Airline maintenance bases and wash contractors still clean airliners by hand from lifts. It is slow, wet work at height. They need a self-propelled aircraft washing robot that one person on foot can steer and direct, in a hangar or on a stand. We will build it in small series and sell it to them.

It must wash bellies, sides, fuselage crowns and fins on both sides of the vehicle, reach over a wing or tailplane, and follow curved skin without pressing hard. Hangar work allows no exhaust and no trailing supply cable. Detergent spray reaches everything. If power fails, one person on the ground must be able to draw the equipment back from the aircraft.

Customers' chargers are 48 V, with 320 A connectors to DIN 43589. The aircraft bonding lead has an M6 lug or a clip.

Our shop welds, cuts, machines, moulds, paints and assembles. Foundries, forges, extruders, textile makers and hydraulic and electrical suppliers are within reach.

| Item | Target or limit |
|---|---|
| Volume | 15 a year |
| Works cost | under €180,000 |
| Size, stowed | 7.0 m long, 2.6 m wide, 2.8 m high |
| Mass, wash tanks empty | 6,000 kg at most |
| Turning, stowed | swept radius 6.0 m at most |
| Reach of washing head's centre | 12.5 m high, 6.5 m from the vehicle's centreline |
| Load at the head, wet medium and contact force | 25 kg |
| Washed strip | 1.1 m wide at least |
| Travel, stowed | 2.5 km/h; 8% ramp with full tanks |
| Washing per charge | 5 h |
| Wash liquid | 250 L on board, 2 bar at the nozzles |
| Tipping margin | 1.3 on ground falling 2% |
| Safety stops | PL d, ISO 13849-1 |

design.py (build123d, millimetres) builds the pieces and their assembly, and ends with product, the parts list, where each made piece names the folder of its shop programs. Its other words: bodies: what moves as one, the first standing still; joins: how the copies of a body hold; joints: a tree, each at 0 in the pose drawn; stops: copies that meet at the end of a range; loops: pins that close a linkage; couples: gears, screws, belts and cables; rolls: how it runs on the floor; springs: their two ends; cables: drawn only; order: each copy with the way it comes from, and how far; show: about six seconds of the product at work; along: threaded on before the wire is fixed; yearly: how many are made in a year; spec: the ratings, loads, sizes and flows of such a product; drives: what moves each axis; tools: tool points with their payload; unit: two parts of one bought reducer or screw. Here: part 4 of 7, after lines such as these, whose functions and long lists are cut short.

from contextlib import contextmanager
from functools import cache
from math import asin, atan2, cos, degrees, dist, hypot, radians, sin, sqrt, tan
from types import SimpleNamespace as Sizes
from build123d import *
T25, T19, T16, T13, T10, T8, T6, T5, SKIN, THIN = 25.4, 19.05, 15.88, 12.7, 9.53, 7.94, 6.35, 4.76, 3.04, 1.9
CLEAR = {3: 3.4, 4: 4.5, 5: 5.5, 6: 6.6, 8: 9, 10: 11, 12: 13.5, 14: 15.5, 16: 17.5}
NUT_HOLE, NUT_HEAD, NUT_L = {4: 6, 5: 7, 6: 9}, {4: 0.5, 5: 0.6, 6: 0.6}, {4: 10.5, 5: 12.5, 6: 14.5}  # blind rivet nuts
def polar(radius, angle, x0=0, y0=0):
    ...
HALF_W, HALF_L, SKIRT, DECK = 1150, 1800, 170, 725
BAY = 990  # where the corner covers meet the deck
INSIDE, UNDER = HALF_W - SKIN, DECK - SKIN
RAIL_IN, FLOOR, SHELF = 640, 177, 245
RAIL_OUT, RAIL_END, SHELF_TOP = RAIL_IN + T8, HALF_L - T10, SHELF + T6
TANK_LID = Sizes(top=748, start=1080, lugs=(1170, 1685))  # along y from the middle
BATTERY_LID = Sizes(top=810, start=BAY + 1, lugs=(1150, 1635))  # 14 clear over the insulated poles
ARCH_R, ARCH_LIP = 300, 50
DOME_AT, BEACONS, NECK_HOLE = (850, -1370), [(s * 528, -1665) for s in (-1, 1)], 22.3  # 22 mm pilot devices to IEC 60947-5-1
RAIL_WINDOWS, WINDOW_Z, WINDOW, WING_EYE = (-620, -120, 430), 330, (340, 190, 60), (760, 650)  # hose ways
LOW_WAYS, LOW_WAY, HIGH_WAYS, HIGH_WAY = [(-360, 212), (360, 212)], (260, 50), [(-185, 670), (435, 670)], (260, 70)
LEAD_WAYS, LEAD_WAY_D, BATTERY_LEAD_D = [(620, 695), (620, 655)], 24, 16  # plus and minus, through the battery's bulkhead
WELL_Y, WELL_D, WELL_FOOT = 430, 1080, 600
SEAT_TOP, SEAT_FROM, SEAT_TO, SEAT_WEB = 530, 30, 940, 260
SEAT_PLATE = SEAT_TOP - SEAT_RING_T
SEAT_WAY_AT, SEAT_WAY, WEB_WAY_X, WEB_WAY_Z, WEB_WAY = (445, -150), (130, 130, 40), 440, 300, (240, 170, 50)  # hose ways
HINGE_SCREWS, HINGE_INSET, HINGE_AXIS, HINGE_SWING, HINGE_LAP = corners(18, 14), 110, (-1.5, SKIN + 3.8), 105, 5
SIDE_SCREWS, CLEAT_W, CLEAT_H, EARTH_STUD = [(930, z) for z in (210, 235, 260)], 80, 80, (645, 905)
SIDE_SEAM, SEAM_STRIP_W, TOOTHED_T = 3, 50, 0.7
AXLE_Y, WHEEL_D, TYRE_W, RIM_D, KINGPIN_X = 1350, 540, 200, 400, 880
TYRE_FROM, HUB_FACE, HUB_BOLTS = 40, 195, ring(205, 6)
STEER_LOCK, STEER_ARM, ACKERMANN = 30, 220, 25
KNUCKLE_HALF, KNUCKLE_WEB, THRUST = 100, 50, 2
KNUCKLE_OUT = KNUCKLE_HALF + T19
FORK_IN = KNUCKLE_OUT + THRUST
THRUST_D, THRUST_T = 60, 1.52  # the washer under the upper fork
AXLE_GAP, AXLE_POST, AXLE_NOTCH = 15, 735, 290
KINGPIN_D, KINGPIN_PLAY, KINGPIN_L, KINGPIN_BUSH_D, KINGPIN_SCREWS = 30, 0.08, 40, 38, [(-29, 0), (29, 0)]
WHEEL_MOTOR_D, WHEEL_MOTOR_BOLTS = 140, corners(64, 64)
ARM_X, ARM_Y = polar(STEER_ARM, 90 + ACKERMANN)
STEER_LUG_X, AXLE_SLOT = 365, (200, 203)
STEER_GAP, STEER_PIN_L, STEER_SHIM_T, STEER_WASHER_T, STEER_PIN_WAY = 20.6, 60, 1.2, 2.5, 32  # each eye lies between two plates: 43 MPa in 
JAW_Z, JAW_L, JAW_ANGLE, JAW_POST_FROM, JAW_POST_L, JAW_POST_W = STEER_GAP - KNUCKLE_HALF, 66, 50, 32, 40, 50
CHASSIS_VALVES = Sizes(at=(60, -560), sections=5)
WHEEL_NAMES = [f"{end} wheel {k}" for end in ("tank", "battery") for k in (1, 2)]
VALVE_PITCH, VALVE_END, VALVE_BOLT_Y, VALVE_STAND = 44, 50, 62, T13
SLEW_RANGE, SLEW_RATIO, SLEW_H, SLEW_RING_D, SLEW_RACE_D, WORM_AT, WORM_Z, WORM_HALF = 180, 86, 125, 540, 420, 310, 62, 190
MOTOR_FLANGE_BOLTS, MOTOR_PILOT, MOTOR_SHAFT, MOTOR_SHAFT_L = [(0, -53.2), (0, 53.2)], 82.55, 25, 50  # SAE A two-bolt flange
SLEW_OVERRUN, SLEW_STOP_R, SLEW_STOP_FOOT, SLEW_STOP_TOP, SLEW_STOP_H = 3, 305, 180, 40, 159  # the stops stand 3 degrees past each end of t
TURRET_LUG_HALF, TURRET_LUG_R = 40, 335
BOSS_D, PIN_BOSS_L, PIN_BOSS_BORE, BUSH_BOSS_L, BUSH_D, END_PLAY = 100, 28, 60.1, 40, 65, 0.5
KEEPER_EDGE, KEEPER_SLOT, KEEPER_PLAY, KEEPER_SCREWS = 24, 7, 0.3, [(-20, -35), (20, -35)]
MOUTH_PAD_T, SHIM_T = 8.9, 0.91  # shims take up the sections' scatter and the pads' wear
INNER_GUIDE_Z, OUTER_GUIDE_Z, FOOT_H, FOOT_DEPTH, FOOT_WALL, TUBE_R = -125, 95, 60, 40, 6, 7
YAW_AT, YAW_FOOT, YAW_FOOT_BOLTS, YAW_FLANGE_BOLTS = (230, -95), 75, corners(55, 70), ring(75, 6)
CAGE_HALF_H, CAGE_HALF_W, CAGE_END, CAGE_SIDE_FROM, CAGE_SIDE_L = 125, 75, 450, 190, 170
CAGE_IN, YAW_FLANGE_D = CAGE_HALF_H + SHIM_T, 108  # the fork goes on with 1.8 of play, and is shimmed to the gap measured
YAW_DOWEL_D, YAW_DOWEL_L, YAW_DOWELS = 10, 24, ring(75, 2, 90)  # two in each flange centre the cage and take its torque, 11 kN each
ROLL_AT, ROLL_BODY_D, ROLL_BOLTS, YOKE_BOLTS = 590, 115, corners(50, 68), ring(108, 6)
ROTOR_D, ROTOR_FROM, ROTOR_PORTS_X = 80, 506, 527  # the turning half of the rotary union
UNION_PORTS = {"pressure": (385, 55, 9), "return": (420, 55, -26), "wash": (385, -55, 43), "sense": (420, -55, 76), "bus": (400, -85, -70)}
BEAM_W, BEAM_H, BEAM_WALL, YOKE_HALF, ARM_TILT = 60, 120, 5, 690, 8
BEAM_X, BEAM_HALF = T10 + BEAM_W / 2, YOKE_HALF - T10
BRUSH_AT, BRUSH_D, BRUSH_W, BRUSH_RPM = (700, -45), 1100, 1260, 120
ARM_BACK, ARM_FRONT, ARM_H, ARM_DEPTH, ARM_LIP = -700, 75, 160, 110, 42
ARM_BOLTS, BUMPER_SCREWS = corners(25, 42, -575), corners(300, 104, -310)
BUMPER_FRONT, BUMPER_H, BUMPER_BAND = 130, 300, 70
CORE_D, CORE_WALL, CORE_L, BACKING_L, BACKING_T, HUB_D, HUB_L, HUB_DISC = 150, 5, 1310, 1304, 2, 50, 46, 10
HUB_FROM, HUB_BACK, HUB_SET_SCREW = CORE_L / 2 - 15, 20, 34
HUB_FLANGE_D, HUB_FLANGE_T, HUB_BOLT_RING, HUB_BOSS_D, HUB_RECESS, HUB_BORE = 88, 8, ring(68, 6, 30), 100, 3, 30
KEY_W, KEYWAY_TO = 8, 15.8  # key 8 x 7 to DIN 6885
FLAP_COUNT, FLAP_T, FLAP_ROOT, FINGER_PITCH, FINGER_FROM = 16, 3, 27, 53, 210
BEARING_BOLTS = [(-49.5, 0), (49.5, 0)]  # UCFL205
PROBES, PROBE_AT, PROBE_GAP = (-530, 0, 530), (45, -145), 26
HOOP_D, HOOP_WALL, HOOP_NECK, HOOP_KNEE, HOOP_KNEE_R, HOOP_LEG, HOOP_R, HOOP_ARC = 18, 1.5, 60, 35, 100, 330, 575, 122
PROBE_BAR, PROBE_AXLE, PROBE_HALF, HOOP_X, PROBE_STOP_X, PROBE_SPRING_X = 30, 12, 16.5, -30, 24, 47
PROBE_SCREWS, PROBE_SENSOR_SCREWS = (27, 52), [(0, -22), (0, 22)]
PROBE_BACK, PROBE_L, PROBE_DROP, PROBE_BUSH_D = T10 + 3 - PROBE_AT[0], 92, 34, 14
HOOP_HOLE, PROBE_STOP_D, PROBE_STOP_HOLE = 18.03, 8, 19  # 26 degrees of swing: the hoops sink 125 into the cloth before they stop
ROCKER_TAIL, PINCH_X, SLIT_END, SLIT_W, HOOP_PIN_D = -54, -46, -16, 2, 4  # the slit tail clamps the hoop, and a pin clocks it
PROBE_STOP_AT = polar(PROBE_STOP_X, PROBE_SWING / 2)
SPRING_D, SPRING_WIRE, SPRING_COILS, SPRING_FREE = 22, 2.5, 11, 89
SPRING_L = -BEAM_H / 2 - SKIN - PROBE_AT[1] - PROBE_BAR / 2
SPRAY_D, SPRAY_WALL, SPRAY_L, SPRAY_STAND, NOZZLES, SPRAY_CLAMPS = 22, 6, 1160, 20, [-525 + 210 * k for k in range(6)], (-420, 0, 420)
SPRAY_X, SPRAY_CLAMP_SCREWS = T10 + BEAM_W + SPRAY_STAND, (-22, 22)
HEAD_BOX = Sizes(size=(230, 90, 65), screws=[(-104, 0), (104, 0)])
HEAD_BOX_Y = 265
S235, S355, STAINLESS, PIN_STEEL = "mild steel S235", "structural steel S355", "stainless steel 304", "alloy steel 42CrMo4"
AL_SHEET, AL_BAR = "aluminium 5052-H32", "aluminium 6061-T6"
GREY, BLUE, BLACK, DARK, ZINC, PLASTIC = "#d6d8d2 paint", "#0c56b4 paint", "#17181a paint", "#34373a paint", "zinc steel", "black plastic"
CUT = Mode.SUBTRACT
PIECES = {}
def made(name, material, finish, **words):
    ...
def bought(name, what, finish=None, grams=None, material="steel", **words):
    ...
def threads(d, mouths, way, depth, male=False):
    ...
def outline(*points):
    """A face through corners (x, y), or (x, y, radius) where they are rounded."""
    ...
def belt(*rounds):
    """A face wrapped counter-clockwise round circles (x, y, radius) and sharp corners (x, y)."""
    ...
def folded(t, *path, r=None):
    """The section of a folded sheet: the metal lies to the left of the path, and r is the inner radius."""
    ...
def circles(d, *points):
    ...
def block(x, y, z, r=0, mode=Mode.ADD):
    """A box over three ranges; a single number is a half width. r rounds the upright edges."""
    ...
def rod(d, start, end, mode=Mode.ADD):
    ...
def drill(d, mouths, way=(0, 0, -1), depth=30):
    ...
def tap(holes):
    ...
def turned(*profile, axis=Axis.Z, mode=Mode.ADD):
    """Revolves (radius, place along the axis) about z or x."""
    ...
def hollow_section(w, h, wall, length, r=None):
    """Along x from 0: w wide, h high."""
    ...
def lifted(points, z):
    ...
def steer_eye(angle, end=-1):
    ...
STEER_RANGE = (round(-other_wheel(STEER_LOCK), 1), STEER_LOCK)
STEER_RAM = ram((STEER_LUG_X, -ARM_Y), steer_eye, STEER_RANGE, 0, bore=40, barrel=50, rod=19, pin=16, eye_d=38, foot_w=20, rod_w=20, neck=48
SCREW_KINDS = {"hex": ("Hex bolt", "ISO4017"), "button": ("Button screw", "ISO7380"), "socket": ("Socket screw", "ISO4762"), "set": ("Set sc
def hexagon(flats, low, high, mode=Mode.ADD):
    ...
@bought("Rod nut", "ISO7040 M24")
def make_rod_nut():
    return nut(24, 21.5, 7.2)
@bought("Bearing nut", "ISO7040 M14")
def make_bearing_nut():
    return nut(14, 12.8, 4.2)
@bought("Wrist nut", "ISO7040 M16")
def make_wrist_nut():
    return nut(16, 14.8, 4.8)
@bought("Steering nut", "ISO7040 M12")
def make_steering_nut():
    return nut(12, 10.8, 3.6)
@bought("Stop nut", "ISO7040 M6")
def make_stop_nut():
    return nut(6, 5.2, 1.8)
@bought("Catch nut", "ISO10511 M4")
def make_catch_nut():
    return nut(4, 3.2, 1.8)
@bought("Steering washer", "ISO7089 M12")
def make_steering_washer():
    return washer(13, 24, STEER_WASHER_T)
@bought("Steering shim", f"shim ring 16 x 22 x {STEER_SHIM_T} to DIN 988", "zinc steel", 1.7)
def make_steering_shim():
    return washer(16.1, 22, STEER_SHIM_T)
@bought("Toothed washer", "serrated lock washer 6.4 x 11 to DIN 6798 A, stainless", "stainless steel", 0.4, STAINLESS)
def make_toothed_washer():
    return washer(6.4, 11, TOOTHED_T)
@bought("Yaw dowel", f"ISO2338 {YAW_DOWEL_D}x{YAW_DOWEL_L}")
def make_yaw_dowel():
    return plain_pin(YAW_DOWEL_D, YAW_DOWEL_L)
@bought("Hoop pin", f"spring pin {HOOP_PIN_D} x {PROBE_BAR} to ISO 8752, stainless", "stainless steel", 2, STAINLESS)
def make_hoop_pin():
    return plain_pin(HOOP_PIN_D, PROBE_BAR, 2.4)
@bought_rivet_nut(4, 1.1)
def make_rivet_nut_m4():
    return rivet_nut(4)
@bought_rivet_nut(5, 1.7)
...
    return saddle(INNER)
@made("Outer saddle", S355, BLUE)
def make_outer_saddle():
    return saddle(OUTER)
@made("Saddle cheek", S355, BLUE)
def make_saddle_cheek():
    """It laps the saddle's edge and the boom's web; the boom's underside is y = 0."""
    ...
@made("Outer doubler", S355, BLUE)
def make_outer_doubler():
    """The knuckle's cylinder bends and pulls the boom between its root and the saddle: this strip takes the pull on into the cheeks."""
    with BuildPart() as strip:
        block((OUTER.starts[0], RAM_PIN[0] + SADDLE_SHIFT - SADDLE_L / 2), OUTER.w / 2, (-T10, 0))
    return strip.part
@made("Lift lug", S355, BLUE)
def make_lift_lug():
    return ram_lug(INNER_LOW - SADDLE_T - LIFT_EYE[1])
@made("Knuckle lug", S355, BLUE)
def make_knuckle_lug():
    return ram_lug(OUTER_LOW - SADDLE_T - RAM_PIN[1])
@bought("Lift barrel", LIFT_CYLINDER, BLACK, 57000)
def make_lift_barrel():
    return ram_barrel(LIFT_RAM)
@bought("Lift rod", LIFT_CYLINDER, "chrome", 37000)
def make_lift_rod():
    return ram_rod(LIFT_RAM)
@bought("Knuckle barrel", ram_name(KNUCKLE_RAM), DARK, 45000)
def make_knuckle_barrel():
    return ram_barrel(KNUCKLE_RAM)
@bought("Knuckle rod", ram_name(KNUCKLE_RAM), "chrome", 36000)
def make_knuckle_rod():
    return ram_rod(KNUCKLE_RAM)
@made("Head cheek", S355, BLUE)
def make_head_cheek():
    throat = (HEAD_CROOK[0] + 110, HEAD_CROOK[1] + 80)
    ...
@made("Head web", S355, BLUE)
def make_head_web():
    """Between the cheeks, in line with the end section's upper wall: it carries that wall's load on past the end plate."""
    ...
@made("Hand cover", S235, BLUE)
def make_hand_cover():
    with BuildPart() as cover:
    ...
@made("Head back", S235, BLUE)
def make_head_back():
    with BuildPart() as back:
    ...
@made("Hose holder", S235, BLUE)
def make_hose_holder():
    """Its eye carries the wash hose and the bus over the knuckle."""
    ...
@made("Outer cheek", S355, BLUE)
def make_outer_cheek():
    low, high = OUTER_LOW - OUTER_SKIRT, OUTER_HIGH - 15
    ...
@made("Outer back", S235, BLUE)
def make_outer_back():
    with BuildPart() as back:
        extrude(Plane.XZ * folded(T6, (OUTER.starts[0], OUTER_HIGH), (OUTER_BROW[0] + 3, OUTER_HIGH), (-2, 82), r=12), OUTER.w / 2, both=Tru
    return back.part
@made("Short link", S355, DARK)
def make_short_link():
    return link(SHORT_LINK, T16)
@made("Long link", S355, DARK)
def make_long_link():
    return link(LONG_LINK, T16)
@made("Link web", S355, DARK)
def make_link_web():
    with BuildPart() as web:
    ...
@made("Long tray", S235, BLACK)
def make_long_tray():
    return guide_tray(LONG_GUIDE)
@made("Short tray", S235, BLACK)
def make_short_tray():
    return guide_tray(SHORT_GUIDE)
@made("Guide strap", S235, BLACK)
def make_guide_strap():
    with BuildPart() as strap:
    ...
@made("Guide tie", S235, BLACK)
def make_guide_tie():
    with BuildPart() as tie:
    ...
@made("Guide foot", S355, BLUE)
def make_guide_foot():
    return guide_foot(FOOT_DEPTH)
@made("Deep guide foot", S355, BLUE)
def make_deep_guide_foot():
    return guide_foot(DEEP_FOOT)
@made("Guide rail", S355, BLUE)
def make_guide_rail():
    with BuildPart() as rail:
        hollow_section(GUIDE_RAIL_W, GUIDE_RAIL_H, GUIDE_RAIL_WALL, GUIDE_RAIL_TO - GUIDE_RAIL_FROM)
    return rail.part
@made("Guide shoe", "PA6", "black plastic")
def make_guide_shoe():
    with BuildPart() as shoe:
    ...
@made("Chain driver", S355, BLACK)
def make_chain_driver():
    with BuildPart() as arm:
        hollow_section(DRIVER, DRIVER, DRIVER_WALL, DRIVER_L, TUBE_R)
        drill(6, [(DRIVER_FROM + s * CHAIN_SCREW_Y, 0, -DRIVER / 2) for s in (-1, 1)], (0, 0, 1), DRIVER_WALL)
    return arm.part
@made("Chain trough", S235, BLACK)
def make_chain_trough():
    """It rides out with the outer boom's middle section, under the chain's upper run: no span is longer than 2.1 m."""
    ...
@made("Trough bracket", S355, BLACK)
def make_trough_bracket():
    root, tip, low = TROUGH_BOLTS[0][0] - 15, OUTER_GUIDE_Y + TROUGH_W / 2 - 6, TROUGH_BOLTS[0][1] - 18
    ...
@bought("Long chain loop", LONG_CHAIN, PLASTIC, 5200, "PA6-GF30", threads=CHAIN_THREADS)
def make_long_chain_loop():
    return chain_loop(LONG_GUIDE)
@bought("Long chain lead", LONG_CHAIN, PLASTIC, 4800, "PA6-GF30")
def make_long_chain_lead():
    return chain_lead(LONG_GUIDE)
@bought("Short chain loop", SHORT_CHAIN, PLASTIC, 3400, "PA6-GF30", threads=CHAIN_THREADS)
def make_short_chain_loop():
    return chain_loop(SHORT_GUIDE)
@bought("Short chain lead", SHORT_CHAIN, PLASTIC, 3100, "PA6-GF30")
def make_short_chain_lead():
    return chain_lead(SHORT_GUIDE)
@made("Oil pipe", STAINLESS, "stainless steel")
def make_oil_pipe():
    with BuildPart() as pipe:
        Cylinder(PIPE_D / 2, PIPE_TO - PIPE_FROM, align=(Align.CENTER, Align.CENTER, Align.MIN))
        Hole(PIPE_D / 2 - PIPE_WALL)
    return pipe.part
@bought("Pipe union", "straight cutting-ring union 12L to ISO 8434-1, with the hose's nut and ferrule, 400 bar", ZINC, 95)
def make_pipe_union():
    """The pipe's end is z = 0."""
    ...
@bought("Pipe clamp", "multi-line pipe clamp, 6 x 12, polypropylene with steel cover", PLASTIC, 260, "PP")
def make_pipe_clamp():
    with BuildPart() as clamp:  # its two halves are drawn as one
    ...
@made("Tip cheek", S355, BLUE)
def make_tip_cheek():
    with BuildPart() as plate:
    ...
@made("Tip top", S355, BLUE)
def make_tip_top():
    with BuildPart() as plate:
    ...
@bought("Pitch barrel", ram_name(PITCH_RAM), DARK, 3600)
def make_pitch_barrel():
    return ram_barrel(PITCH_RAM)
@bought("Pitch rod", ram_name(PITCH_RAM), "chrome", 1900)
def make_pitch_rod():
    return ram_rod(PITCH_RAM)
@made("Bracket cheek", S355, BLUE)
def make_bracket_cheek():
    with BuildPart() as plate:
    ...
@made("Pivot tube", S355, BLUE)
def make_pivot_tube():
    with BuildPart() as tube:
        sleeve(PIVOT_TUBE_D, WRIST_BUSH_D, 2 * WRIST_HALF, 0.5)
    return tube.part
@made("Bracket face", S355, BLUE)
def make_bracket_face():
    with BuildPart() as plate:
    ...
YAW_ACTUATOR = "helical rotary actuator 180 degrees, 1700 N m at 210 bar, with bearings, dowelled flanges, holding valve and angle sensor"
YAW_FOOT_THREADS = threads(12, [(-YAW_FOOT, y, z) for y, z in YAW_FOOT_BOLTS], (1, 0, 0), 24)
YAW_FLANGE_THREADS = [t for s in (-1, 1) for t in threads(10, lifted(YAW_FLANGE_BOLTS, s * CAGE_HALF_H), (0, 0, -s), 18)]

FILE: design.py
@bought("Yaw housing", YAW_ACTUATOR, DARK, 12500, threads=YAW_FOOT_THREADS)
def make_yaw_housing():
    with BuildPart() as housing:
        rod(120, (0, 0, 20 - CAGE_HALF_H), (0, 0, CAGE_HALF_H - 20))
        for z in (-70, 70):
            block((-YAW_FOOT, -30), 72, (z - 20, z + 20), r=5)
        block((50, 88), 32, (10, 90), r=5)  # holding valve
        drill(70.1, [(0, 0, CAGE_HALF_H)], depth=2 * CAGE_HALF_H)
        tap(YAW_FOOT_THREADS)
    return housing.part


@bought("Yaw shaft", YAW_ACTUATOR, DARK, 7500, threads=YAW_FLANGE_THREADS)
def make_yaw_shaft():
    h, r = CAGE_HALF_H, YAW_FLANGE_D / 2
    with BuildPart() as shaft:
        turned((0, -h), (r - 1, -h), (r, 1 - h), (r, 19.9 - h), (35, 19.9 - h), (35, h - 19.9), (r, h - 19.9), (r, h - 1), (r - 1, h), (0, h))
        for s in (-1, 1):
            drill(YAW_DOWEL_D, lifted(YAW_DOWELS, s * h), (0, 0, -s), YAW_DOWEL_L - T10)
        tap(YAW_FLANGE_THREADS)
    return shaft.part


@made("Cage plate", S355, DARK)
def make_cage_plate():
    with BuildPart() as plate:
        with BuildSketch():
            add(belt((0, 0, CAGE_HALF_W), (CAGE_END + T13 + 8, -CAGE_HALF_W), (CAGE_END + T13 + 8, CAGE_HALF_W)))
            circles(CLEAR[10], *YAW_FLANGE_BOLTS)
            circles(YAW_DOWEL_D, *YAW_DOWELS)
        extrude(amount=T10)
    return plate.part


@made("Yaw shim", STAINLESS, "stainless steel")
def make_yaw_shim():
    with BuildPart() as shim:
        with BuildSketch():
            Circle(YAW_FLANGE_D / 2)
            circles(CLEAR[10], *YAW_FLANGE_BOLTS, *YAW_DOWELS)
        extrude(amount=SHIM_T)
    return shim.part


@made("Cage side", S355, DARK)
def make_cage_side():
    h, half = CAGE_IN + 5, CAGE_SIDE_L / 2
    side = [(half, -h), (half, 14 - h), (24, 14 - h, 50), (24, h - 14, 50), (half, h - 14), (half, h)]
    with BuildPart() as plate:
        extrude(outline(*side, *((-p[0], *p[1:]) for p in side[::-1])), T5)
    return plate.part


@made("Cage end", S355, DARK)
def make_cage_end():
    with BuildPart() as plate:
        with BuildSketch():
            Rectangle(2 * CAGE_HALF_W, 2 * CAGE_IN)
            circles(ROLL_BODY_D + 1, (0, 0))
            circles(10, *ROLL_BOLTS)
        extrude(amount=T13)
    return plate.part


ROLL_DRIVE = "rotator: orbital motor 50 cm3, spring brake, planetary reducer 12:1, angle sensor, four-way rotary union 210 bar and six-way slip ring, 900 N m"
ROLL_SEAT = CAGE_END + T13


def off_roll(x, radius, angle):
    """A place beside the roll axis; the angle runs from straight down toward -y."""
    return (x, *polar(radius, -90 - angle))


@bought("Roll drive", ROLL_DRIVE, DARK, 16500)
def make_roll_drive():
    r = ROLL_BODY_D / 2
    with BuildPart() as drive:
        turned((0, 125), (32, 125), (32, 165), (38, 170), (38, 230), (48, 240), (48, 320), (r, 325), (r, 500), (r - 6, ROTOR_FROM - 0.1), (30.05, ROTOR_FROM - 0.1), (30.05, 470), (0, 470), axis=Axis.X)
        block((ROLL_SEAT, ROLL_SEAT + 15), 66, 84)
        rod(60.1, (470, 0, 0), (500, 0, 0), CUT)
        block((172, 228), 18, (30, 53), r=5)  # brake valve
        for x, angle, _ in UNION_PORTS.values():
            rod(12, off_roll(x, r - 8, angle), off_roll(x, r + 1, angle), CUT)
        drill(CLEAR[10], [(ROLL_SEAT, y, z) for y, z in ROLL_BOLTS], (1, 0, 0), 15)
    return drive.part


@bought("Roll flange", ROLL_DRIVE, DARK, 4800)
def make_roll_flange():
    with BuildPart() as flange:
        turned((0, 470.1 - ROLL_AT), (30, 470.1 - ROLL_AT), (30, ROTOR_FROM - ROLL_AT), (ROTOR_D / 2, ROTOR_FROM - ROLL_AT), (ROTOR_D / 2, -16),
               (66, -16), (66, 0), (20, 0), (20, 5), (0, 5), axis=Axis.X)
        for _, _, angle in UNION_PORTS.values():
            rod(12, *(off_roll(ROTOR_PORTS_X - ROLL_AT, ROTOR_D / 2 + out, angle) for out in (-8, 1)), CUT)
        drill(CLEAR[8], [(0, y, z) for y, z in YOKE_BOLTS], (-1, 0, 0), 16)
    return flange.part


# The yoke; an arm's origin is on the brush axis

ARM_FRAME = Pos(BRUSH_AT[0], 0, BRUSH_AT[1]) * Rot(0, ARM_TILT, 0)


@made("Yoke flange", S355, BLUE)
def make_yoke_flange():
    with BuildPart() as plate:
        with BuildSketch():
            RectangleRounded(230, BEAM_H + 20, 20)
            circles(40.3, (0, 0))
            circles(8, *YOKE_BOLTS)
        extrude(amount=T10)
    return plate.part


@made("Yoke beam", S355, BLUE)
def make_yoke_beam():
    def spots(ys, z):
        return [(BEAM_HALF + y, -BEAM_W / 2, z) for y in ys]
    with BuildPart() as beam:  # along x; -y is the brush's side
        hollow_section(BEAM_W, BEAM_H, BEAM_WALL, 2 * BEAM_HALF, TUBE_R)
        drill(5, [p for z in SPRAY_CLAMP_SCREWS for p in spots(SPRAY_CLAMPS, z)], (0, 1, 0), BEAM_WALL)
        drill(5, [(BEAM_HALF + s * HEAD_BOX_Y + u, BEAM_W / 2, 0) for s in (-1, 1) for u, _ in HEAD_BOX.screws], (0, -1, 0), BEAM_WALL)
        drill(5, [(BEAM_HALF + y, BEAM_X - x, -BEAM_H / 2) for y in PROBES for x in PROBE_SCREWS], (0, 0, 1), BEAM_WALL)
    return beam.part


@made("Beam end", S355, BLUE)
def make_beam_end():
    with BuildPart() as plate:
        with BuildSketch():
            add(outline((ARM_BACK - 8, -125, 12), (-600, -125, 12), (-525, -70, 12), (-525, 70, 12), (ARM_BACK - 8, 70, 12)))
            circles(8, *ARM_BOLTS)
        extrude(amount=T10)
    return plate.part


def yoke_arm(hole, bolts, d):
    """A hat section; the web's inner face is z = 0."""
    h = ARM_H / 2
    with BuildPart() as arm:
        extrude(Plane.YZ.offset(ARM_BACK) * folded(SKIN, (-h - ARM_LIP, ARM_DEPTH - SKIN), (-h, ARM_DEPTH - SKIN), (-h, 0), (h, 0), (h, ARM_DEPTH - SKIN), (h + ARM_LIP, ARM_DEPTH - SKIN)), ARM_FRONT - ARM_BACK)
        with BuildSketch():
            Circle(hole / 2)
            with Locations((-400, 0), (-190, 0)):
                SlotOverall(190, 70)
        extrude(amount=SKIN, mode=CUT)
        drill(d, lifted(bolts, SKIN))
        drill(CLEAR[8], lifted(ARM_BOLTS, SKIN))
        drill(CLEAR[6], lifted(BUMPER_SCREWS, ARM_DEPTH), depth=SKIN)
    return arm.part


@made("Motor arm", S235, BLUE)
def make_motor_arm():
    return yoke_arm(MOTOR_PILOT + 0.25, MOTOR_FLANGE_BOLTS, CLEAR[12])


@made("Bearing arm", S235, BLUE)
def make_bearing_arm():
    return yoke_arm(42, BEARING_BOLTS, CLEAR[14])


BUMPER_THREADS = threads(6, lifted(BUMPER_SCREWS, 0), (0, 0, 1), 14)


@bought("Side bumper", "safety edge frame 830 x 300 with centre bar, mitred, on an aluminium carrier, 2 NC", "#1d2022 rubber", 3400, "aluminium and EPDM", threads=BUMPER_THREADS)
def make_side_bumper():
    h = BUMPER_H / 2
    with BuildPart() as bumper:
        block((ARM_BACK, BUMPER_FRONT), h, (0, 26), r=10)
        block((ARM_BACK - 20, BUMPER_FRONT - BUMPER_BAND), h - BUMPER_BAND, (0, 26), mode=CUT)
        block((ARM_BACK, ARM_BACK + 30), h - 20, (20, 42))
        block((BUMPER_FRONT - 55, BUMPER_FRONT - 25), 24, (20, 42))
        extrude(Plane.YZ.offset(ARM_BACK) * outline((-24, 40), (24, 40), (24, 95, 20), (-24, 95, 20)), BUMPER_FRONT - 25 - ARM_BACK)
        tap(BUMPER_THREADS)
    return bumper.part


BEARING_UNIT = "oval flanged bearing unit UCFL205, shaft 25, bolts 99 apart"
UCFL_A = 130  # length of the flange
UCFL_W = 68  # width of the flange
UCFL_E = 99  # bolt spacing
UCFL_HOLE = 16  # bolt hole
UCFL_G = 14  # flange thickness
UCFL_HUB = 27  # height of the housing
UCFL_I = 16  # height of the bearing's middle
UCFL_BORE = 25  # shaft diameter
UCFL_SEAT = 52  # ball seat of the insert
UCFL_B = 34.1  # inner ring's length
UCFL_SHORT = 14.3  # inner ring from the middle to its short end
UCFL_BO = 17  # insert's outer ring width
UCFL_RIM = 33.7  # inner ring's outside
UCFL_GRUB = 6  # two grub screws, 120 degrees apart
UCFL_KEY = 3  # hexagon key for them
UCFL_END = 5  # grub screws from the long end


@bought("Bearing housing", BEARING_UNIT, BLACK, 430, "cast iron")
def make_bearing_housing():
    with BuildPart() as housing:
        with BuildSketch():
            Circle(UCFL_W / 2)
            with Locations((-UCFL_E / 2, 0), (UCFL_E / 2, 0)):
                Circle((UCFL_A - UCFL_E) / 2)
            make_hull()
        extrude(amount=UCFL_G)
        fillet(housing.edges().group_by(Axis.Z)[-1], 1.5)
        with Locations((0, 0, UCFL_G)):
            Cone(UCFL_W / 2 - 2, 0.46 * UCFL_W, UCFL_HUB - UCFL_G, align=(Align.CENTER, Align.CENTER, Align.MIN))
        with Locations(Pos(0, 0, (UCFL_G + UCFL_HUB) / 2 + 1) * Rot(0, 0, -50) * Rot(0, 90, 0)):  # the grease nipple
            Cylinder(3.5, UCFL_W / 2 + 4, align=(Align.CENTER, Align.CENTER, Align.MIN))
            Cylinder(2.2, UCFL_W / 2 + 8, align=(Align.CENTER, Align.CENTER, Align.MIN))
        with Locations((0, 0, UCFL_I)):
            Sphere(UCFL_SEAT / 2 + 0.05, mode=Mode.SUBTRACT)  # the insert swivels in this seat
        with Locations((0, 0, UCFL_I / 2)):
            Box(UCFL_SEAT + 0.1, UCFL_BO + 0.6, UCFL_I, mode=Mode.SUBTRACT)  # the insert goes in here, turned on edge
        Cylinder(0.43 * UCFL_W, 0.7 * UCFL_G, mode=Mode.SUBTRACT)  # the back is hollow
        with Locations((-UCFL_E / 2, 0), (UCFL_E / 2, 0)):
            Cylinder(UCFL_HOLE / 2, 3 * UCFL_G, mode=Mode.SUBTRACT)
    return housing.part


@bought("Bearing outer ring", BEARING_UNIT, "bright steel", 105, "bearing steel 100Cr6 with rubber seals")
def make_bearing_outer_ring():
    with BuildPart() as ring:
        Sphere(UCFL_SEAT / 2)
        Cylinder(UCFL_SEAT, UCFL_BO, mode=Mode.INTERSECT)
        Cylinder(UCFL_RIM / 2 + 0.05, UCFL_BO, mode=Mode.SUBTRACT)
        with Locations((0, 0, -UCFL_BO / 2), (0, 0, UCFL_BO / 2)):
            Cylinder(0.2 * UCFL_RIM + 0.3 * UCFL_SEAT, 2.4, mode=Mode.SUBTRACT)  # the seals lie a little deep
    return Pos(0, 0, UCFL_I) * ring.part


@bought("Bearing inner ring", BEARING_UNIT, "bright steel", 86, "bearing steel 100Cr6")
def make_bearing_inner_ring():
    with BuildPart() as ring:
        Cylinder(UCFL_RIM / 2, UCFL_B, align=(Align.CENTER, Align.CENTER, Align.MIN))
        chamfer(ring.edges().filter_by(GeomType.CIRCLE), 0.6)
        Cylinder(UCFL_BORE / 2, 3 * UCFL_B, mode=Mode.SUBTRACT)
        for turn in (-100, 20):
            side = Pos(0, 0, UCFL_B - UCFL_END) * Rot(0, 0, turn) * Pos(UCFL_RIM / 2, 0, 0) * Rot(0, 90, 0)
            with Locations(side):
                Cylinder(UCFL_GRUB / 2, 1.6, mode=Mode.SUBTRACT)  # a grub screw, just under the surface
            with BuildSketch(Plane(side)):
                RegularPolygon(UCFL_KEY / sqrt(3), 6)
            extrude(amount=-3, mode=Mode.SUBTRACT)
    return Pos(0, 0, UCFL_I - UCFL_SHORT) * ring.part


@made("Stub axle", STAINLESS, "stainless steel")
def make_stub_axle():
    r, length = MOTOR_SHAFT / 2 - 0.01, YOKE_HALF + 42 - HUB_FROM
    with BuildPart() as axle:
        turned((0, 0), (r - 1, 0), (r, 1), (r, length - 1), (r - 1, length), (0, length))
    return axle.part


@made("Brush core", AL_BAR, "aluminium")
def make_brush_core():
    with BuildPart() as core:
        Cylinder(CORE_D / 2, CORE_L)
        Hole(CORE_D / 2 - CORE_WALL)
    return core.part


BACKING_R = CORE_D / 2 + BACKING_T


@bought("Cloth band", "worm-drive clamp 140-160, band 12, stainless", "stainless steel", 45, STAINLESS)
def make_cloth_band():
    with BuildPart() as band:
        Cylinder(BACKING_R + 0.8, 12)
        block((BACKING_R - 2, BACKING_R + 11), 11, 6)
        rod(8, (BACKING_R + 6, 11, 0), (BACKING_R + 6, 19, 0))
        Hole(BACKING_R)
    return band.part


@made("Brush hub", AL_BAR, "aluminium")
def make_brush_hub():
    """Welded into the core; its recess centres the drive hub."""
    r, boss, seat, bore = CORE_D / 2 - CORE_WALL - 0.1, HUB_BOSS_D / 2, HUB_FLANGE_D / 2, HUB_BORE / 2
    with BuildPart() as hub:
        turned((bore + 0.5, -HUB_BACK), (r - 1, -HUB_BACK), (r, 1 - HUB_BACK), (r, HUB_DISC - HUB_BACK), (boss, HUB_DISC - HUB_BACK), (boss, HUB_RECESS - 1), (boss - 1, HUB_RECESS),
               (seat + 0.5, HUB_RECESS), (seat, HUB_RECESS - 0.5), (seat, 0), (bore, 0), (bore, 0.5 - HUB_BACK))
        drill(8, lifted(HUB_BOLT_RING, 0))
    return hub.part


@made("Drive hub", S355, ZINC)
def make_drive_hub():
    """Stalled at 140 bar, the key presses on it with 130 MPa"""
    r, boss, bore = HUB_FLANGE_D / 2 - 0.05, HUB_D / 2, MOTOR_SHAFT / 2 + 0.01
    with BuildPart() as hub:
        turned((bore + 0.5, 0), (r - 0.5, 0), (r, 0.5), (r, HUB_FLANGE_T), (boss, HUB_FLANGE_T), (boss, HUB_L - 1), (boss - 1, HUB_L), (bore + 0.5, HUB_L), (bore, HUB_L - 0.5), (bore, 0.5))
        block((0, KEYWAY_TO), KEY_W / 2, (0, HUB_L), mode=CUT)
        drill(CLEAR[8], lifted(HUB_BOLT_RING, HUB_FLANGE_T))
        drill(8, [(-boss, 0, HUB_SET_SCREW)], (1, 0, 0), boss)
    return hub.part


@made("Brush backing", "fabric", "#14285e fabric")
def make_brush_backing():
    half, bore = BACKING_L / 2, CORE_D / 2 - 0.03
    with BuildPart() as backing:
        revolve(Plane.XZ * outline((bore, -half), (BACKING_R, -half), (BACKING_R, half), (bore, half)), Axis.Z)
    return backing.part


@made("Brush flap", "felt", "#2b55b8 felt")
def make_brush_flap():
    tip = polar(BRUSH_D / 2, 90 / FLAP_COUNT)
    lean, count = degrees(atan2(tip[1] - FLAP_ROOT / 2, tip[0] - BACKING_R)), int(BRUSH_W / 2 / FINGER_PITCH)
    with BuildPart() as flap:
        extrude(folded(FLAP_T, tip, (BACKING_R, FLAP_ROOT / 2), (BACKING_R, -FLAP_ROOT / 2), (tip[0], -tip[1])), BRUSH_W / 2, both=True)
        for s in (-1, 1):
            with BuildSketch(Plane((BACKING_R, s * FLAP_ROOT / 2, 0), x_dir=(*polar(1, s * lean), 0), z_dir=(*polar(1, s * lean - 90), 0))):
                for z in (k * FINGER_PITCH for k in range(-count, count + 1)):
                    with Locations((FINGER_FROM - BACKING_R, z)):
                        Rectangle(BRUSH_D / 2, PROBE_GAP if z in PROBES else 4, align=(Align.MIN, Align.CENTER))
            extrude(amount=2 * FLAP_T, both=True, mode=CUT)
    return flap.part


# Probes; a probe's origin is its pivot

def hoop_path():
    with BuildLine(mode=Mode.PRIVATE) as path:
        neck = Line((0, 0), (0, -HOOP_NECK))
        knee = JernArc(neck @ 1, neck % 1, HOOP_KNEE_R, HOOP_KNEE)
        leg = Line(knee @ 1, knee @ 1 + (knee % 1) * HOOP_LEG)
        JernArc(leg @ 1, leg % 1, HOOP_R, HOOP_ARC)
    return Plane.XZ * Wire(path.edges())


@made("Probe hoop", AL_BAR, "#8d9094 anodised aluminium")
def make_probe_hoop():
    with BuildPart() as hoop:
        with BuildSketch():
            Circle(HOOP_D / 2)
            Circle(HOOP_D / 2 - HOOP_WALL, mode=CUT)
        sweep(path=hoop_path())
        drill(HOOP_PIN_D, [(0, -HOOP_D, -PROBE_BAR / 2)], (0, 1, 0), 2 * HOOP_D)
    return hoop.part


@bought("Hoop cap", "push-on end cap for tube 18, soft", "black rubber", 3, "rubber EPDM")
def make_hoop_cap():
    r = HOOP_D / 2
    with BuildPart() as cap:
        turned((r - 0.15, -8), (r + 1.5, -8), (r + 1.5, 4, 3), (0, 4), (0, 0), (r - 0.15, 0))
    return cap.part


@bought("Hoop plug", "ribbed plug for tube 18 x 1.5, soft", "black rubber", 2, "rubber EPDM")
def make_hoop_plug():
    r = HOOP_D / 2 - HOOP_WALL
    with BuildPart() as stopper:
        ribs = [p for z in (-9, -6, -3) for p in ((r - 0.5, z), (r + 0.35, z + 1), (r + 0.35, z + 2), (r - 0.5, z + 2))]
        turned((0, -9), *ribs, (r - 0.5, 0), (HOOP_D / 2, 0), (HOOP_D / 2, 3, 1), (0, 3))
    return stopper.part


@made("Probe rocker", AL_BAR, "black anodised aluminium")
def make_probe_rocker():
    half = PROBE_BAR / 2
    with BuildPart() as rocker:
        block((ROCKER_TAIL, PROBE_SPRING_X + 13), half, half)
        drill(HOOP_HOLE, [(HOOP_X, 0, half)])
        drill(6, [(PROBE_SPRING_X, 0, half)])
        drill(PROBE_AXLE, [(0, -half, 0)], (0, 1, 0))
        drill(PROBE_STOP_HOLE, [(PROBE_STOP_X, -half, 0)], (0, 1, 0))
        drill(6, [(0, 0, -half)], (0, 0, 1), half)
        drill(HOOP_PIN_D, [(HOOP_X, -half, 0)], (0, 1, 0))
        drill(CLEAR[6], [(PINCH_X, -half, 0)], (0, 1, 0), half)
        drill(6, [(PINCH_X, 0, 0)], (0, 1, 0), half)
        block((ROCKER_TAIL, SLIT_END), SLIT_W / 2, half, mode=CUT)
    return rocker.part


@made("Probe bracket", S235, BLACK)
def make_probe_bracket():
    top, half = -BEAM_H / 2 - PROBE_AT[1], PROBE_HALF + SKIN
    with BuildPart() as bracket:
        extrude(Plane.YZ.offset(PROBE_BACK) * folded(SKIN, (half, -PROBE_DROP), (half, top), (-half, top)), PROBE_L)
        drill(CLEAR[5], [(x - PROBE_AT[0], 0, top) for x in PROBE_SCREWS], depth=SKIN)
        drill(CLEAR[6], [(PROBE_SPRING_X, 0, top)], depth=SKIN)
        drill(PROBE_BUSH_D, [(0, half, 0)], (0, -1, 0), SKIN)
        drill(PROBE_STOP_D, [(PROBE_STOP_AT[0], half, PROBE_STOP_AT[1])], (0, -1, 0), SKIN)
        drill(3, [(u, half, v) for u, v in PROBE_SENSOR_SCREWS], (0, -1, 0), SKIN)
    return bracket.part


@made("Probe cheek", S235, BLACK)
def make_probe_cheek():
    top = -BEAM_H / 2 - PROBE_AT[1] - SKIN
    with BuildPart() as plate:
        with BuildSketch():
            add(outline((PROBE_BACK, -PROBE_DROP, 4), (PROBE_BACK + PROBE_L, -PROBE_DROP, 4), (PROBE_BACK + PROBE_L, top), (PROBE_BACK, top)))
            circles(PROBE_BUSH_D, (0, 0))
            circles(PROBE_STOP_D, PROBE_STOP_AT)
        extrude(amount=SKIN)
    return plate.part


@bought("Probe bush", "flanged plain bush 12 x 14 x 4, flange 20, plastic", "grey plastic", 0.5, "acetal (POM)")
def make_probe_bush():
    with BuildPart() as bush:
        turned((6.03, -1), (10, -1), (10, 0), (PROBE_BUSH_D / 2, 0), (PROBE_BUSH_D / 2, 3), (6.03, 3))
    return bush.part


@made("Probe axle", STAINLESS, "stainless steel")
def make_probe_axle():
    r, length = PROBE_AXLE / 2 - 0.01, 2 * (PROBE_HALF + SKIN) + 2
    with BuildPart() as axle:
        turned((0, 0), (r - 0.5, 0), (r, 0.5), (r, length - 0.5), (r - 0.5, length), (0, length))
    return axle.part


@bought("Probe magnet", "sensor magnet 6 x 3, NdFeB, diametrally magnetised, nickel plated", "nickel", 0.6)
def make_probe_magnet():
    with BuildPart() as magnet:
        Cylinder(3, 3, align=(Align.CENTER, Align.CENTER, Align.MIN))
    return magnet.part


@bought("Probe sensor", "contactless on-axis angle sensor for a diametral magnet, IP69K, M12 plug, 5 V 20 mA", PLASTIC, 45, "PBT-GF30")
def make_probe_sensor():
    with BuildPart() as sensor:
        extrude(belt((0, 22, 6), (0, 0, 14), (0, -22, 6), (0, 0, 14)), 4)
        rod(28, (0, 0, 0), (0, 0, 20))
        rod(12, (0, 0, 13), (-30, 0, 13))
        drill(15, [(0, 0, 6)], depth=6)
        drill(CLEAR[3], lifted(PROBE_SENSOR_SCREWS, 4))
    return sensor.part


@made("Probe spring", STAINLESS, "stainless steel")
def make_probe_spring():
    with BuildPart() as spring:
        Cylinder(SPRING_D / 2, SPRING_L, align=(Align.CENTER, Align.CENTER, Align.MIN))
        Hole(SPRING_D / 2 - SPRING_WIRE)
    return spring.part


@made("Spray bar", STAINLESS, "stainless steel")
def make_spray_bar():
    with BuildPart() as bar:
        Cylinder(SPRAY_D / 2, SPRAY_L)
        Hole(SPRAY_D / 2 - SPRAY_WALL)
        drill(6, [(SPRAY_D / 2, 0, z) for z in NOZZLES], (-1, 0, 0), SPRAY_D / 2)
    return bar.part


@bought("Nozzle", "flat fan nozzle M6 with sealing thread and check valve, 1 L/min at 2 bar", "brass", 14, "brass", threads=threads(6, [(0, 0, 0)], (0, 0, -1), 6, True))
def make_nozzle():
    with BuildPart() as nozzle:
        turned((0, -6), (3, -6), (3, 0), (5, 0), (5, 18, 3), (0, 18))
        hexagon(12, 0, 8)
        Hole(1)
    return nozzle.part


def bar_end(tail):
    with BuildPart() as end:
        hexagon(32, -16, 8)
        if tail:
            rod(13, (0, 0, 8), (0, 0, 36))
            Hole(4.5)
        drill(SPRAY_D, [(0, 0, 0)], depth=16)
    return end.part


@bought("Bar cap", "compression end cap for tube 22, stainless", "stainless steel", 95, STAINLESS)
def make_bar_cap():
    return bar_end(False)


@bought("Bar inlet", "compression fitting for tube 22 with hose tail 13, stainless", "stainless steel", 110, STAINLESS)
def make_bar_inlet():
    return bar_end(True)


@bought("Bar clamp", "pipe clamp 22 to DIN 3015, polypropylene", PLASTIC, 45, "PP")
def make_bar_clamp():
    with BuildPart() as clamp:  # its two halves are drawn as one
        block(15, 30, (0, 2 * SPRAY_STAND - 5), r=4)
        drill(SPRAY_D, [(-15, 0, SPRAY_STAND)], (1, 0, 0))
        drill(CLEAR[5], [(0, y, 40) for y in SPRAY_CLAMP_SCREWS], depth=40)
    return clamp.part


@bought("Head module", "safe CAN module with inputs for probes and safety edges and outputs for the brush valve, bus terminator of 120 ohm, 8 M12 sockets, IP69K, 24 V 3 W", DARK, 750, "PBT-GF30")
def make_head_module():
    return cased_unit(HEAD_BOX, 5, plugs=5)


@bought("Brush valve", "load-sensing flow control manifold for the brush with reducing valve and cross-port relief at 140 bar, run-down check valve and spray solenoid, 24 V 30 W, 210 bar in", DARK, 2900, "aluminium")
def make_brush_valve():
    return cased_unit(HEAD_BOX, 5, plugs=5)


# Where each copy stands, what it is joined to, and the order of assembly
# Screws are 8.8 or better. All that have no lock nut go in with medium threadlocker.

PLACES, BODIES, JOINS, ORDER, SCREWS = {}, {"frame": []}, [], [], {}
HERE = Sizes(body="frame", frame=Location(), steps=ORDER)
UP, DOWN, AHEAD, BACK, LEFT, RIGHT = (Vector(v) for v in ((0, 0, 1), (0, 0, -1), (1, 0, 0), (-1, 0, 0), (0, 1, 0), (0, -1, 0)))


def at(point, z=UP, x=None):
    z = Vector(z)
    return Location(Plane(point, x_dir=x or (AHEAD if abs(z.X) < 0.5 else LEFT), z_dir=z))


def side(y):
    """For a plate drawn in x and z, lying from y toward -y."""
    return at((0, y, 0), RIGHT)


def pair(half, t):
    """Both plates of a fork, each with the way that it comes from."""
    return [(side(half + t), LEFT), (side(-half), RIGHT)]


def across(x):
    """For a plate drawn in y and z, lying from x toward +x."""
    return at((x, 0, 0), AHEAD)


def aimed(start, end, where=None):
    """A frame in the plane of x and z whose x points from start to end."""
    where = where or start
    return Pos(where[0], 0, where[1]) * Rot(0, -degrees(atan2(end[1] - start[1], end[0] - start[0])), 0)


def point(frame, *p):
    return [round(v, 3) + 0.0 for v in (frame * Pos(*p)).position]


def way_in(frame, way):
    return [round(v, 6) + 0.0 for v in (frame * Pos(way)).position - frame.position]


@contextmanager
def on(body=None, frame=None, local=Location()):
    before = HERE.body, HERE.frame
    HERE.body, HERE.frame = body or HERE.body, (HERE.frame if frame is None else frame) * local
    yield HERE.frame
    HERE.body, HERE.frame = before


def put(copies, way, travel=200):
    """way: the side that they come from, or a list of moves from their place outward."""
    moves = {"path": [way_in(HERE.frame, v) for v in way]} if isinstance(way, list) else {"from": way_in(HERE.frame, way), "travel": travel}
    HERE.steps.append({"put": copies, **moves})


@contextmanager
def group(name, way=UP, travel=500):
    """What is built aside, and then comes in as one."""
    before, HERE.steps = HERE.steps, []
    yield
    before.append({"group": name, "steps": HERE.steps})
    HERE.steps = before
    put([f"@{name}"], way, travel)


def copy_of(name, place=Location(), body=None, **joins):
    PLACES.setdefault(name, []).append(HERE.frame * place)
    copy = f"{name}-{len(PLACES[name])}"
    BODIES.setdefault(body or HERE.body, []).append(copy)
    JOINS.extend([copy, other, kind] for kind, others in joins.items() for other in ([others] if isinstance(others, str) else others))
    return copy


def fit(name, place=Location(), way=UP, travel=200, **joins):
    copy = copy_of(name, place, **joins)
    put([copy], way, travel)
    return copy

def screws(kind, d, length, points, z=0.0, place=Location(), aside=None):
    """Screws whose heads bear on height z of that frame; aside is the move that brings them over their holes."""
    name = f"{SCREW_KINDS[kind][0]} M{d}x{length}"
    PIECES[name], SCREWS[name] = {"bought": f"{SCREW_KINDS[kind][1]} M{d}x{length}"}, (kind, d, length)
    with on(local=place):
        put([copy_of(name, Pos(x, y, z)) for x, y in points], [UP * (length + 2), aside] if aside else UP, length + 2)


def rivet_nuts(d, points, sheet, place=Location()):
    """Set in a sheet whose face is z = 0. Gives the place of what lies on their heads."""
    with on(local=place):
        put([copy_of(f"Rivet nut M{d}", Pos(x, y), crimp=sheet) for x, y in points], UP, NUT_L[d] + 2)
    return place * Pos(0, 0, NUT_HEAD[d])


def screwed(name, place, points, screw, z, way=UP, travel=150, sheet=None, **joins):
    """A piece and the screws that hold it down; a thin sheet under it gets rivet nuts first."""
    with on(local=rivet_nuts(screw[1], points, sheet, place) if sheet else place):
        copy = fit(name, Location(), way, travel, **joins)
        screws(*screw, points, z)
    return copy


def valve_feet(place, bank, plate):
    with on(local=place):
        put([copy_of("Valve foot", Pos(x, 0), weld=plate) for x, _ in valve_bolts(bank)[::2]], UP, 600)


def valve_bank(place, bank, name="Valve bank"):
    screwed(name, place * Pos(0, 0, VALVE_STAND), valve_bolts(bank), ("socket", 8, 20), 10, travel=600)


def necked(name, place, t, travel=50):
    """A pilot device and its nut."""
    with on(local=place):
        fit(name, travel=80)
        fit("Neck nut", Pos(0, 0, -t - 6), DOWN, travel)


def pin_bosses(where, half, plates):
    for s, plate in zip((1, -1), plates):
        fit("Pin boss", at((where[0], s * half, where[1]), LEFT * s), LEFT * s, 40, weld=plate)


def bush_bosses(where, half, plates):
    return [(fit("Bush boss", at((where[0], s * (half - BUSH_BOSS_L), where[1]), LEFT * s), LEFT * s, 60, weld=plate), where, s, half) for s, plate in zip((1, -1), plates)]


def bushes(bosses):
    for boss, where, s, half in bosses:
        fit("Main bush", at((where[0], s * (half - BUSH_BOSS_L), where[1]), LEFT * s), LEFT * s, 50, press=boss)


def pinned(name, where, half):
    with on(local=at((where[0], -half - PIN_BOSS_L, where[1]), LEFT)):
        fit(name, Location(), DOWN, pin_span(half) + 25)
        fit("Keeper", Pos(0, 0, pin_span(half)), [RIGHT * 10, UP * 40])
        screws("hex", 8, 20, KEEPER_SCREWS, pin_span(half) + T6)


def shouldered(name, nut_name, place, length):
    """A shoulder screw whose shoulder ends at the frame's origin, and its nut."""
    with on(local=place):
        copy = fit(name, Location(), UP, length + 25)
        fit(nut_name, Rot(180, 0, 0), DOWN, 25)
    return copy


JOINTS, LOOPS, DRIVES, STOPS, SPRINGS, WHEELS = [], [], [], [], [], []
FRAMES = {"frame": Location()}


def joint(name, base, body, frame, axis, limits=None, kind="hinge", **words):
    FRAMES[body] = frame
    JOINTS.append({"name": name, "type": kind, "on": base, "moves": body, "at": point(frame, 0, 0, 0), "axis": way_in(frame, axis),
                   **({"range": [round(v, 2) for v in limits]} if limits else {}), **words})


def drive(name, by, rated, peak, speed, brake=True):
    """On cylinders and the yaw actuator the brake is a holding valve, and on the slew the self-locking worm"""
    DRIVES.append({"joint": name, "by": by, "rated": rated, "peak": peak, "speed": speed, "brake": brake})


def cylinder(name, piece, c, base, load, limits, eye, way, travel=300, plane=Location()):
    """A pinned cylinder in the x and z of that plane: it swings on base, and its rod is pinned to load."""
    frame, lengths = HERE.frame * plane, [dist(c.foot, eye(a)) - c.length for a in limits]
    steps = [limits[0] + (limits[1] - limits[0]) * k / 20 for k in range(21)]
    swings = [(degrees(atan2(y - c.foot[1], x - c.foot[0]) - atan2(c.eye[1] - c.foot[1], c.eye[0] - c.foot[0])) + 180) % 360 - 180 for x, y in map(eye, steps)]
    parts = [copy_of(f"{piece} barrel", plane * aimed(c.foot, c.eye), f"{name} barrel"), copy_of(f"{piece} rod", plane * aimed(c.foot, c.eye, c.eye), f"{name} rod")]
    put(parts, way, travel)
    joint(f"{name} swing", base, f"{name} barrel", frame * aimed(c.foot, c.eye), RIGHT, (min(swings), max(swings)))
    joint(f"{name} stroke", f"{name} barrel", f"{name} rod", frame * aimed(c.foot, c.eye, c.eye), AHEAD, sorted(lengths), "slide")
    LOOPS.append({"between": [f"{name} rod", load], "at": point(frame, c.eye[0], 0, c.eye[1]), "axis": way_in(frame, RIGHT)})
    return parts


def hinged(body, places, sheet, plate, seat, latches):
    """A lid's hinges and its joint; it shuts on seat. The frames lie on the sheet at the lid's edge, with y toward the lid."""
    for place in places:
        seated = rivet_nuts(5, HINGE_SCREWS[::2], sheet, place)
        with on(body):
            rivet_nuts(5, HINGE_SCREWS[1::2], plate, place * Pos(0, 0, SKIN))
        with on(local=seated) as frame:
            hinge = [copy_of("Hinge leaf"), copy_of("Hinge wing", body=body)]
            put(hinge, UP, 30)
            screws("button", 5, 16, HINGE_SCREWS[::2], SKIN)
            with on(body):
                screws("button", 5, 16, HINGE_SCREWS[1::2], 2 * SKIN)
    joint(body, "frame", body, frame * Pos(0, *HINGE_AXIS), AHEAD, (0, HINGE_SWING), holds_by=hinge, after=latches)
    STOPS.extend([{"joint": body, "at": 0, "between": seat}, {"joint": body, "at": HINGE_SWING, "between": [plate, hinge[0]]}])


def latch_joint(name, base, frame, axis, throw, kind, parts):
    joint(name, base, name, frame, axis, (0, throw), kind, holds_by=parts)
    STOPS.extend({"joint": name, "at": end, "between": parts} for end in (0, throw))


ENDS = {"tank": Location(), "battery": Rot(0, 0, 180)}
HANDS = {1: Location(), -1: Rot(0, 0, 180)}
LIDS = {"tank": TANK_LID, "battery": BATTERY_LID}

with group("carrier weldment"):
    floor = fit("Floor", Pos(0, 0, FLOOR - T6))
    valve_feet(Pos(*CHASSIS_VALVES.at, FLOOR), CHASSIS_VALVES, floor)
    rails = [fit("Rail", across(x), weld=floor) for x in (RAIL_IN, -RAIL_OUT)]
    webs = [fit("Seat web", side(WELL_Y + y), travel=600, weld=[floor, *rails]) for y in (-SEAT_WEB, SEAT_WEB + T8)]
    ribs = [fit("Seat rib", Pos(0, WELL_Y) * across(x), travel=600, weld=webs) for x in (SEAT_WEB, -SEAT_WEB - T8)]
    slew_seat = fit("Slew seat", Pos(0, WELL_Y, SEAT_PLATE - T19), travel=400, weld=[*rails, *webs])
    fit("Seat ring", Pos(0, WELL_Y, SEAT_PLATE), travel=400, weld=slew_seat)
    for s, x in ((1, SLEW_STOP_R), (-1, -SLEW_STOP_R - T19)):
        fit("Slew stop", Pos(0, WELL_Y, SEAT_PLATE) * Rot(0, 0, s * (90 - SLEW_RANGE / 2 - SLEW_OVERRUN)) * Pos(0, -TURRET_LUG_HALF) * across(x), travel=400, weld=slew_seat)
    wings, bulkheads, lugs, hoods = [], {}, {}, {}
    for end, turn in ENDS.items():
        with on(local=turn):
            near_rails = rails if end == "tank" else rails[::-1]
            bulkheads[end] = fit(f"{end.capitalize()} bulkhead", travel=700, weld=rails)
            with on(local=Pos(0, -AXLE_Y)):
                plates = [fit("Axle plate", side(y), DOWN, 450, weld=rails) for y in (-AXLE_GAP, AXLE_GAP + T16)]
                for hand in HANDS.values():
                    fit("Upper fork", hand * Pos(KINGPIN_X, 0, WHEEL_D / 2 + FORK_IN + THRUST_T), DOWN, 400, weld=plates)
                for z in (JAW_Z, -KNUCKLE_OUT):
                    fit("Steering lug", Pos(STEER_LUG_X, -ARM_Y, WHEEL_D / 2 + z), DOWN, weld=plates[0])
                forks = []
                for hand in HANDS.values():
                    forks.append(fit("Lower fork", hand * Pos(KINGPIN_X, 0, WHEEL_D / 2 - FORK_IN - T19), DOWN, weld=[*plates, *forks]))
            sill = fit("Sill", side(-RAIL_END), RIGHT, weld=rails)
            fit("Tow eye", Pos(0, -RAIL_END, SKIRT + 18), DOWN, weld=sill)
            fit(f"{end.capitalize()} shelf", Pos(0, 0, SHELF), [UP * 30, RIGHT * 900], weld=[*rails, *plates, sill])
            for s, rail in zip((1, -1), near_rails):
                wings.append(fit("Wing", at((0, -BAY + T5 * (s > 0), 0), RIGHT * s, AHEAD * s), AHEAD * s, 600, weld=[floor, rail]))
                for y in LIDS[end].lugs:
                    lugs[end, s, y] = fit("Lid lug", Pos(0, -y) * HANDS[s] * Pos(RAIL_IN, 0, LIDS[end].top - SKIN - NUT_HEAD[6]), weld=rail)
    with group("deck", [UP * 300]):
        deck = fit("Deck", weld=[rails[1], wings[1], wings[2]])
        fit("Well ring", Pos(0, WELL_Y, WELL_FOOT), DOWN, weld=deck)
    box_wall = fit("Box wall", travel=500, weld=[deck, wings[0], wings[3]])
    box_sides = []
    for place, behind, wing in ((at((HALF_W, 0, 0), BACK, RIGHT), SKIN, wings[0]), (across(INSIDE), -T8, wings[3])):
        fit("Side cleat", place * Pos(0, 0, behind), AHEAD, weld=wing)
        box_sides.append(fit("Box side", place, AHEAD, weld=[floor, wing, box_wall]))
    fit("Seam strip", across(INSIDE - SKIN), UP, 850, weld=box_sides)
    for end, turn in ENDS.items():
        with on(local=turn):
            for s, rail in zip((1, -1), rails if end == "tank" else rails[::-1]):
                cover = hoods[end, s] = fit("Left hood" if s < 0 else "Panel hood" if end == "tank" else "Right hood", Location(), AHEAD * s, 600, weld=rail)
                with group(f"{end} arch {1 if s > 0 else 2}", AHEAD * s, 200):
                    arch = fit("Wheel arch", across(INSIDE if s > 0 else -HALF_W), AHEAD * s, weld=cover)
                    fit("Arch lip", Pos(0, -AXLE_Y, WHEEL_D / 2) * across(INSIDE - ARCH_LIP if s > 0 else -INSIDE), BACK * s, 60, weld=arch)

screws("button", 6, 10, [(s * y, z) for s in HANDS for y, z in SIDE_SCREWS], 0, across(HALF_W))
# The bonding stud: 13 of bare thread stand outside for the clip or lug of the lead to the aircraft. The wall is masked from paint under both washers.
with on(local=at((EARTH_STUD[0], -BAY, EARTH_STUD[1]), RIGHT)):
    fit("Toothed washer", Pos(0, 0, -SKIN - TOOTHED_T), DOWN, 20)
    screws("hex", 6, 25, [(0, 0)], SKIN + TOOTHED_T, Rot(180, 0, 0))
    fit("Toothed washer", travel=30)
    fit("Stop nut", Pos(0, 0, TOOTHED_T), UP, 30)
fit("Seat trim", Pos(0, WELL_Y, SEAT_PLATE) * Pos(*SEAT_WAY_AT), [UP * 30, LEFT * 150, UP * 300], snap=slew_seat)
for s, rail in zip(HANDS, rails):
    for web, y in zip(webs, (-SEAT_WEB, SEAT_WEB + T8)):
        fit("Web trim", Pos(s * WEB_WAY_X, 0, WEB_WAY_Z) * side(WELL_Y + y) * Pos(0, 0, T8), [RIGHT * y, UP * (WINDOW_Z - WEB_WAY_Z), AHEAD * s * 450], snap=web)
    put([copy_of("Window trim", at((s * RAIL_OUT, y, WINDOW_Z), AHEAD * s), snap=rail) for y in RAIL_WINDOWS], AHEAD * s, 20)
for k, (end, turn) in enumerate(ENDS.items()):
    with on(local=turn * side(-BAY)):
        for name, spots in (("Low trim", LOW_WAYS), ("High trim", HIGH_WAYS) if end == "tank" else ("Lead grommet", [(-x, z) for x, z in LEAD_WAYS])):
            put([copy_of(name, Pos(*spot, T5), snap=bulkheads[end]) for spot in spots], DOWN, 20)
        put([copy_of("Grommet", Pos(s * WING_EYE[0], WING_EYE[1]), snap=wing) for s, wing in zip(HANDS, wings[2 * k:])], UP, 20)

for end, turn in ENDS.items():
    for s in HANDS:
        necked("Red dome" if end == "tank" else "Clear dome", turn * Pos(s * DOME_AT[0], DOME_AT[1], DECK), SKIN, 200)
    with on(local=turn * Pos(0, -AXLE_Y, WHEEL_D / 2)) as axle:
        knuckles = {1: f"{end} steer", -1: f"{end} follower"}
        for s, hand in HANDS.items():
            wheel = f"{end} wheel {1 if s > 0 else 2}"
            with on(knuckles[s], local=hand * Pos(KINGPIN_X, 0)) as king:
                joint(knuckles[s], "frame", knuckles[s], king, UP, STEER_RANGE if s > 0 else [-a for a in STEER_RANGE[::-1]])
                with group(f"{wheel} knuckle", AHEAD, 500):
                    web = fit("Knuckle web", across(KNUCKLE_WEB))
                    top = fit("Knuckle cap", Pos(0, 0, KNUCKLE_HALF), weld=web)
                    low = fit("Knuckle arm", Pos(0, 0, -KNUCKLE_OUT), DOWN, weld=web)
                    for tip in HANDS:
                        with on(local=Pos(ARM_X, tip * ARM_Y) * Rot(0, 0, -tip * JAW_ANGLE)):
                            post = fit("Jaw post", Pos(0, 0, -KNUCKLE_HALF), UP, 50, weld=low)
                            fit("Knuckle jaw", Pos(0, 0, JAW_Z), UP, 50, weld=post)
                    fit("Kingpin bush", at((0, 0, KNUCKLE_OUT), DOWN), UP, 40, press=top)
                    fit("Kingpin bush", at((0, 0, -KNUCKLE_OUT)), DOWN, 40, press=low)
                    with on(local=at((0, 0, 0), AHEAD)):
                        motor = [copy_of("Wheel motor"), copy_of("Wheel hub", body=wheel)]
                        put(motor, UP, 400)
                        screws("hex", 12, 35, WHEEL_MOTOR_BOLTS, -KNUCKLE_WEB, Rot(180, 0, 0))
                    with on("frame"):
                        fit("Thrust washer", Pos(0, 0, FORK_IN), UP, 20)
                for up in (1, -1):
                    with on("frame", local=at((0, 0, up * (FORK_IN + T19) + THRUST_T * (up > 0)), UP * up)):
                        fit("Kingpin", Rot(180, 0, 0), UP, 50)
                        screws("hex", 8, 25, KINGPIN_SCREWS, 8)
                        fit("Grease nipple", Pos(0, 0, 8), UP, 10)
                joint(wheel, knuckles[s], wheel, king * at((0, 0, 0), AHEAD), UP * (s if end == "tank" else -s))
                drive(wheel, motor, 600, 900, 177)
        with on(f"{end} tie rod"):
            with group(f"{end} tie rod", [LEFT * 52, DOWN * 200]):
                bar = fit("Tie rod", Pos(0, ARM_Y, (STEER_GAP - T19) / 2 - KNUCKLE_HALF))
                for s in HANDS:
                    fit("Tie rod bush", Pos(s * (KINGPIN_X + ARM_X), ARM_Y, STEER_GAP / 2 - 10 - KNUCKLE_HALF), UP, 30, press=bar)
        joint(f"{end} tie", knuckles[1], f"{end} tie rod", axle * Pos(KINGPIN_X + ARM_X, ARM_Y), UP, (-STEER_LOCK - 4, -STEER_RANGE[0] + 2))
        LOOPS.append({"between": [f"{end} tie rod", knuckles[-1]], "at": point(axle, -KINGPIN_X - ARM_X, ARM_Y, 0), "axis": [0, 0, 1]})
        steering = cylinder(f"{end} steering", "Steering", STEER_RAM, "frame", knuckles[1], STEER_RANGE, steer_eye, [RIGHT * 48, DOWN * 200], plane=at((0, 0, STEER_GAP / 2 - KNUCKLE_HALF), LEFT))
        drive(knuckles[1], steering, 2500, 3300, 10)
        for body, x, y in ((knuckles[1], KINGPIN_X + ARM_X, ARM_Y), (knuckles[-1], -KINGPIN_X - ARM_X, ARM_Y), (knuckles[1], KINGPIN_X + ARM_X, -ARM_Y), ("frame", STEER_LUG_X, -ARM_Y)):
            with on(body, local=Pos(x, y, JAW_Z + T19)):
                way = [UP * 150] if body == "frame" else [UP * (STEER_PIN_L + 25), (AHEAD if x > 0 else BACK) * 450]  # through the shelf, or the wheel arch
                fit("Steering shim", Location(), way)
                with on(local=Pos(0, 0, STEER_SHIM_T - STEER_PIN_L)):
                    fit("Steering pin", Location(), way)
                    fit("Steering washer", Pos(0, 0, -STEER_WASHER_T), DOWN, 25)
                    fit("Steering nut", at((0, 0, -STEER_WASHER_T), DOWN), DOWN, 25)
for wheel in WHEEL_NAMES:
    with on(wheel, FRAMES[wheel]):
        tyre = [copy_of("Rim"), copy_of("Tyre")]
        put(tyre, UP, 300)
        screws("hex", 16, 30, HUB_BOLTS, HUB_FACE + 10)
    WHEELS.append([wheel, tyre[1]])
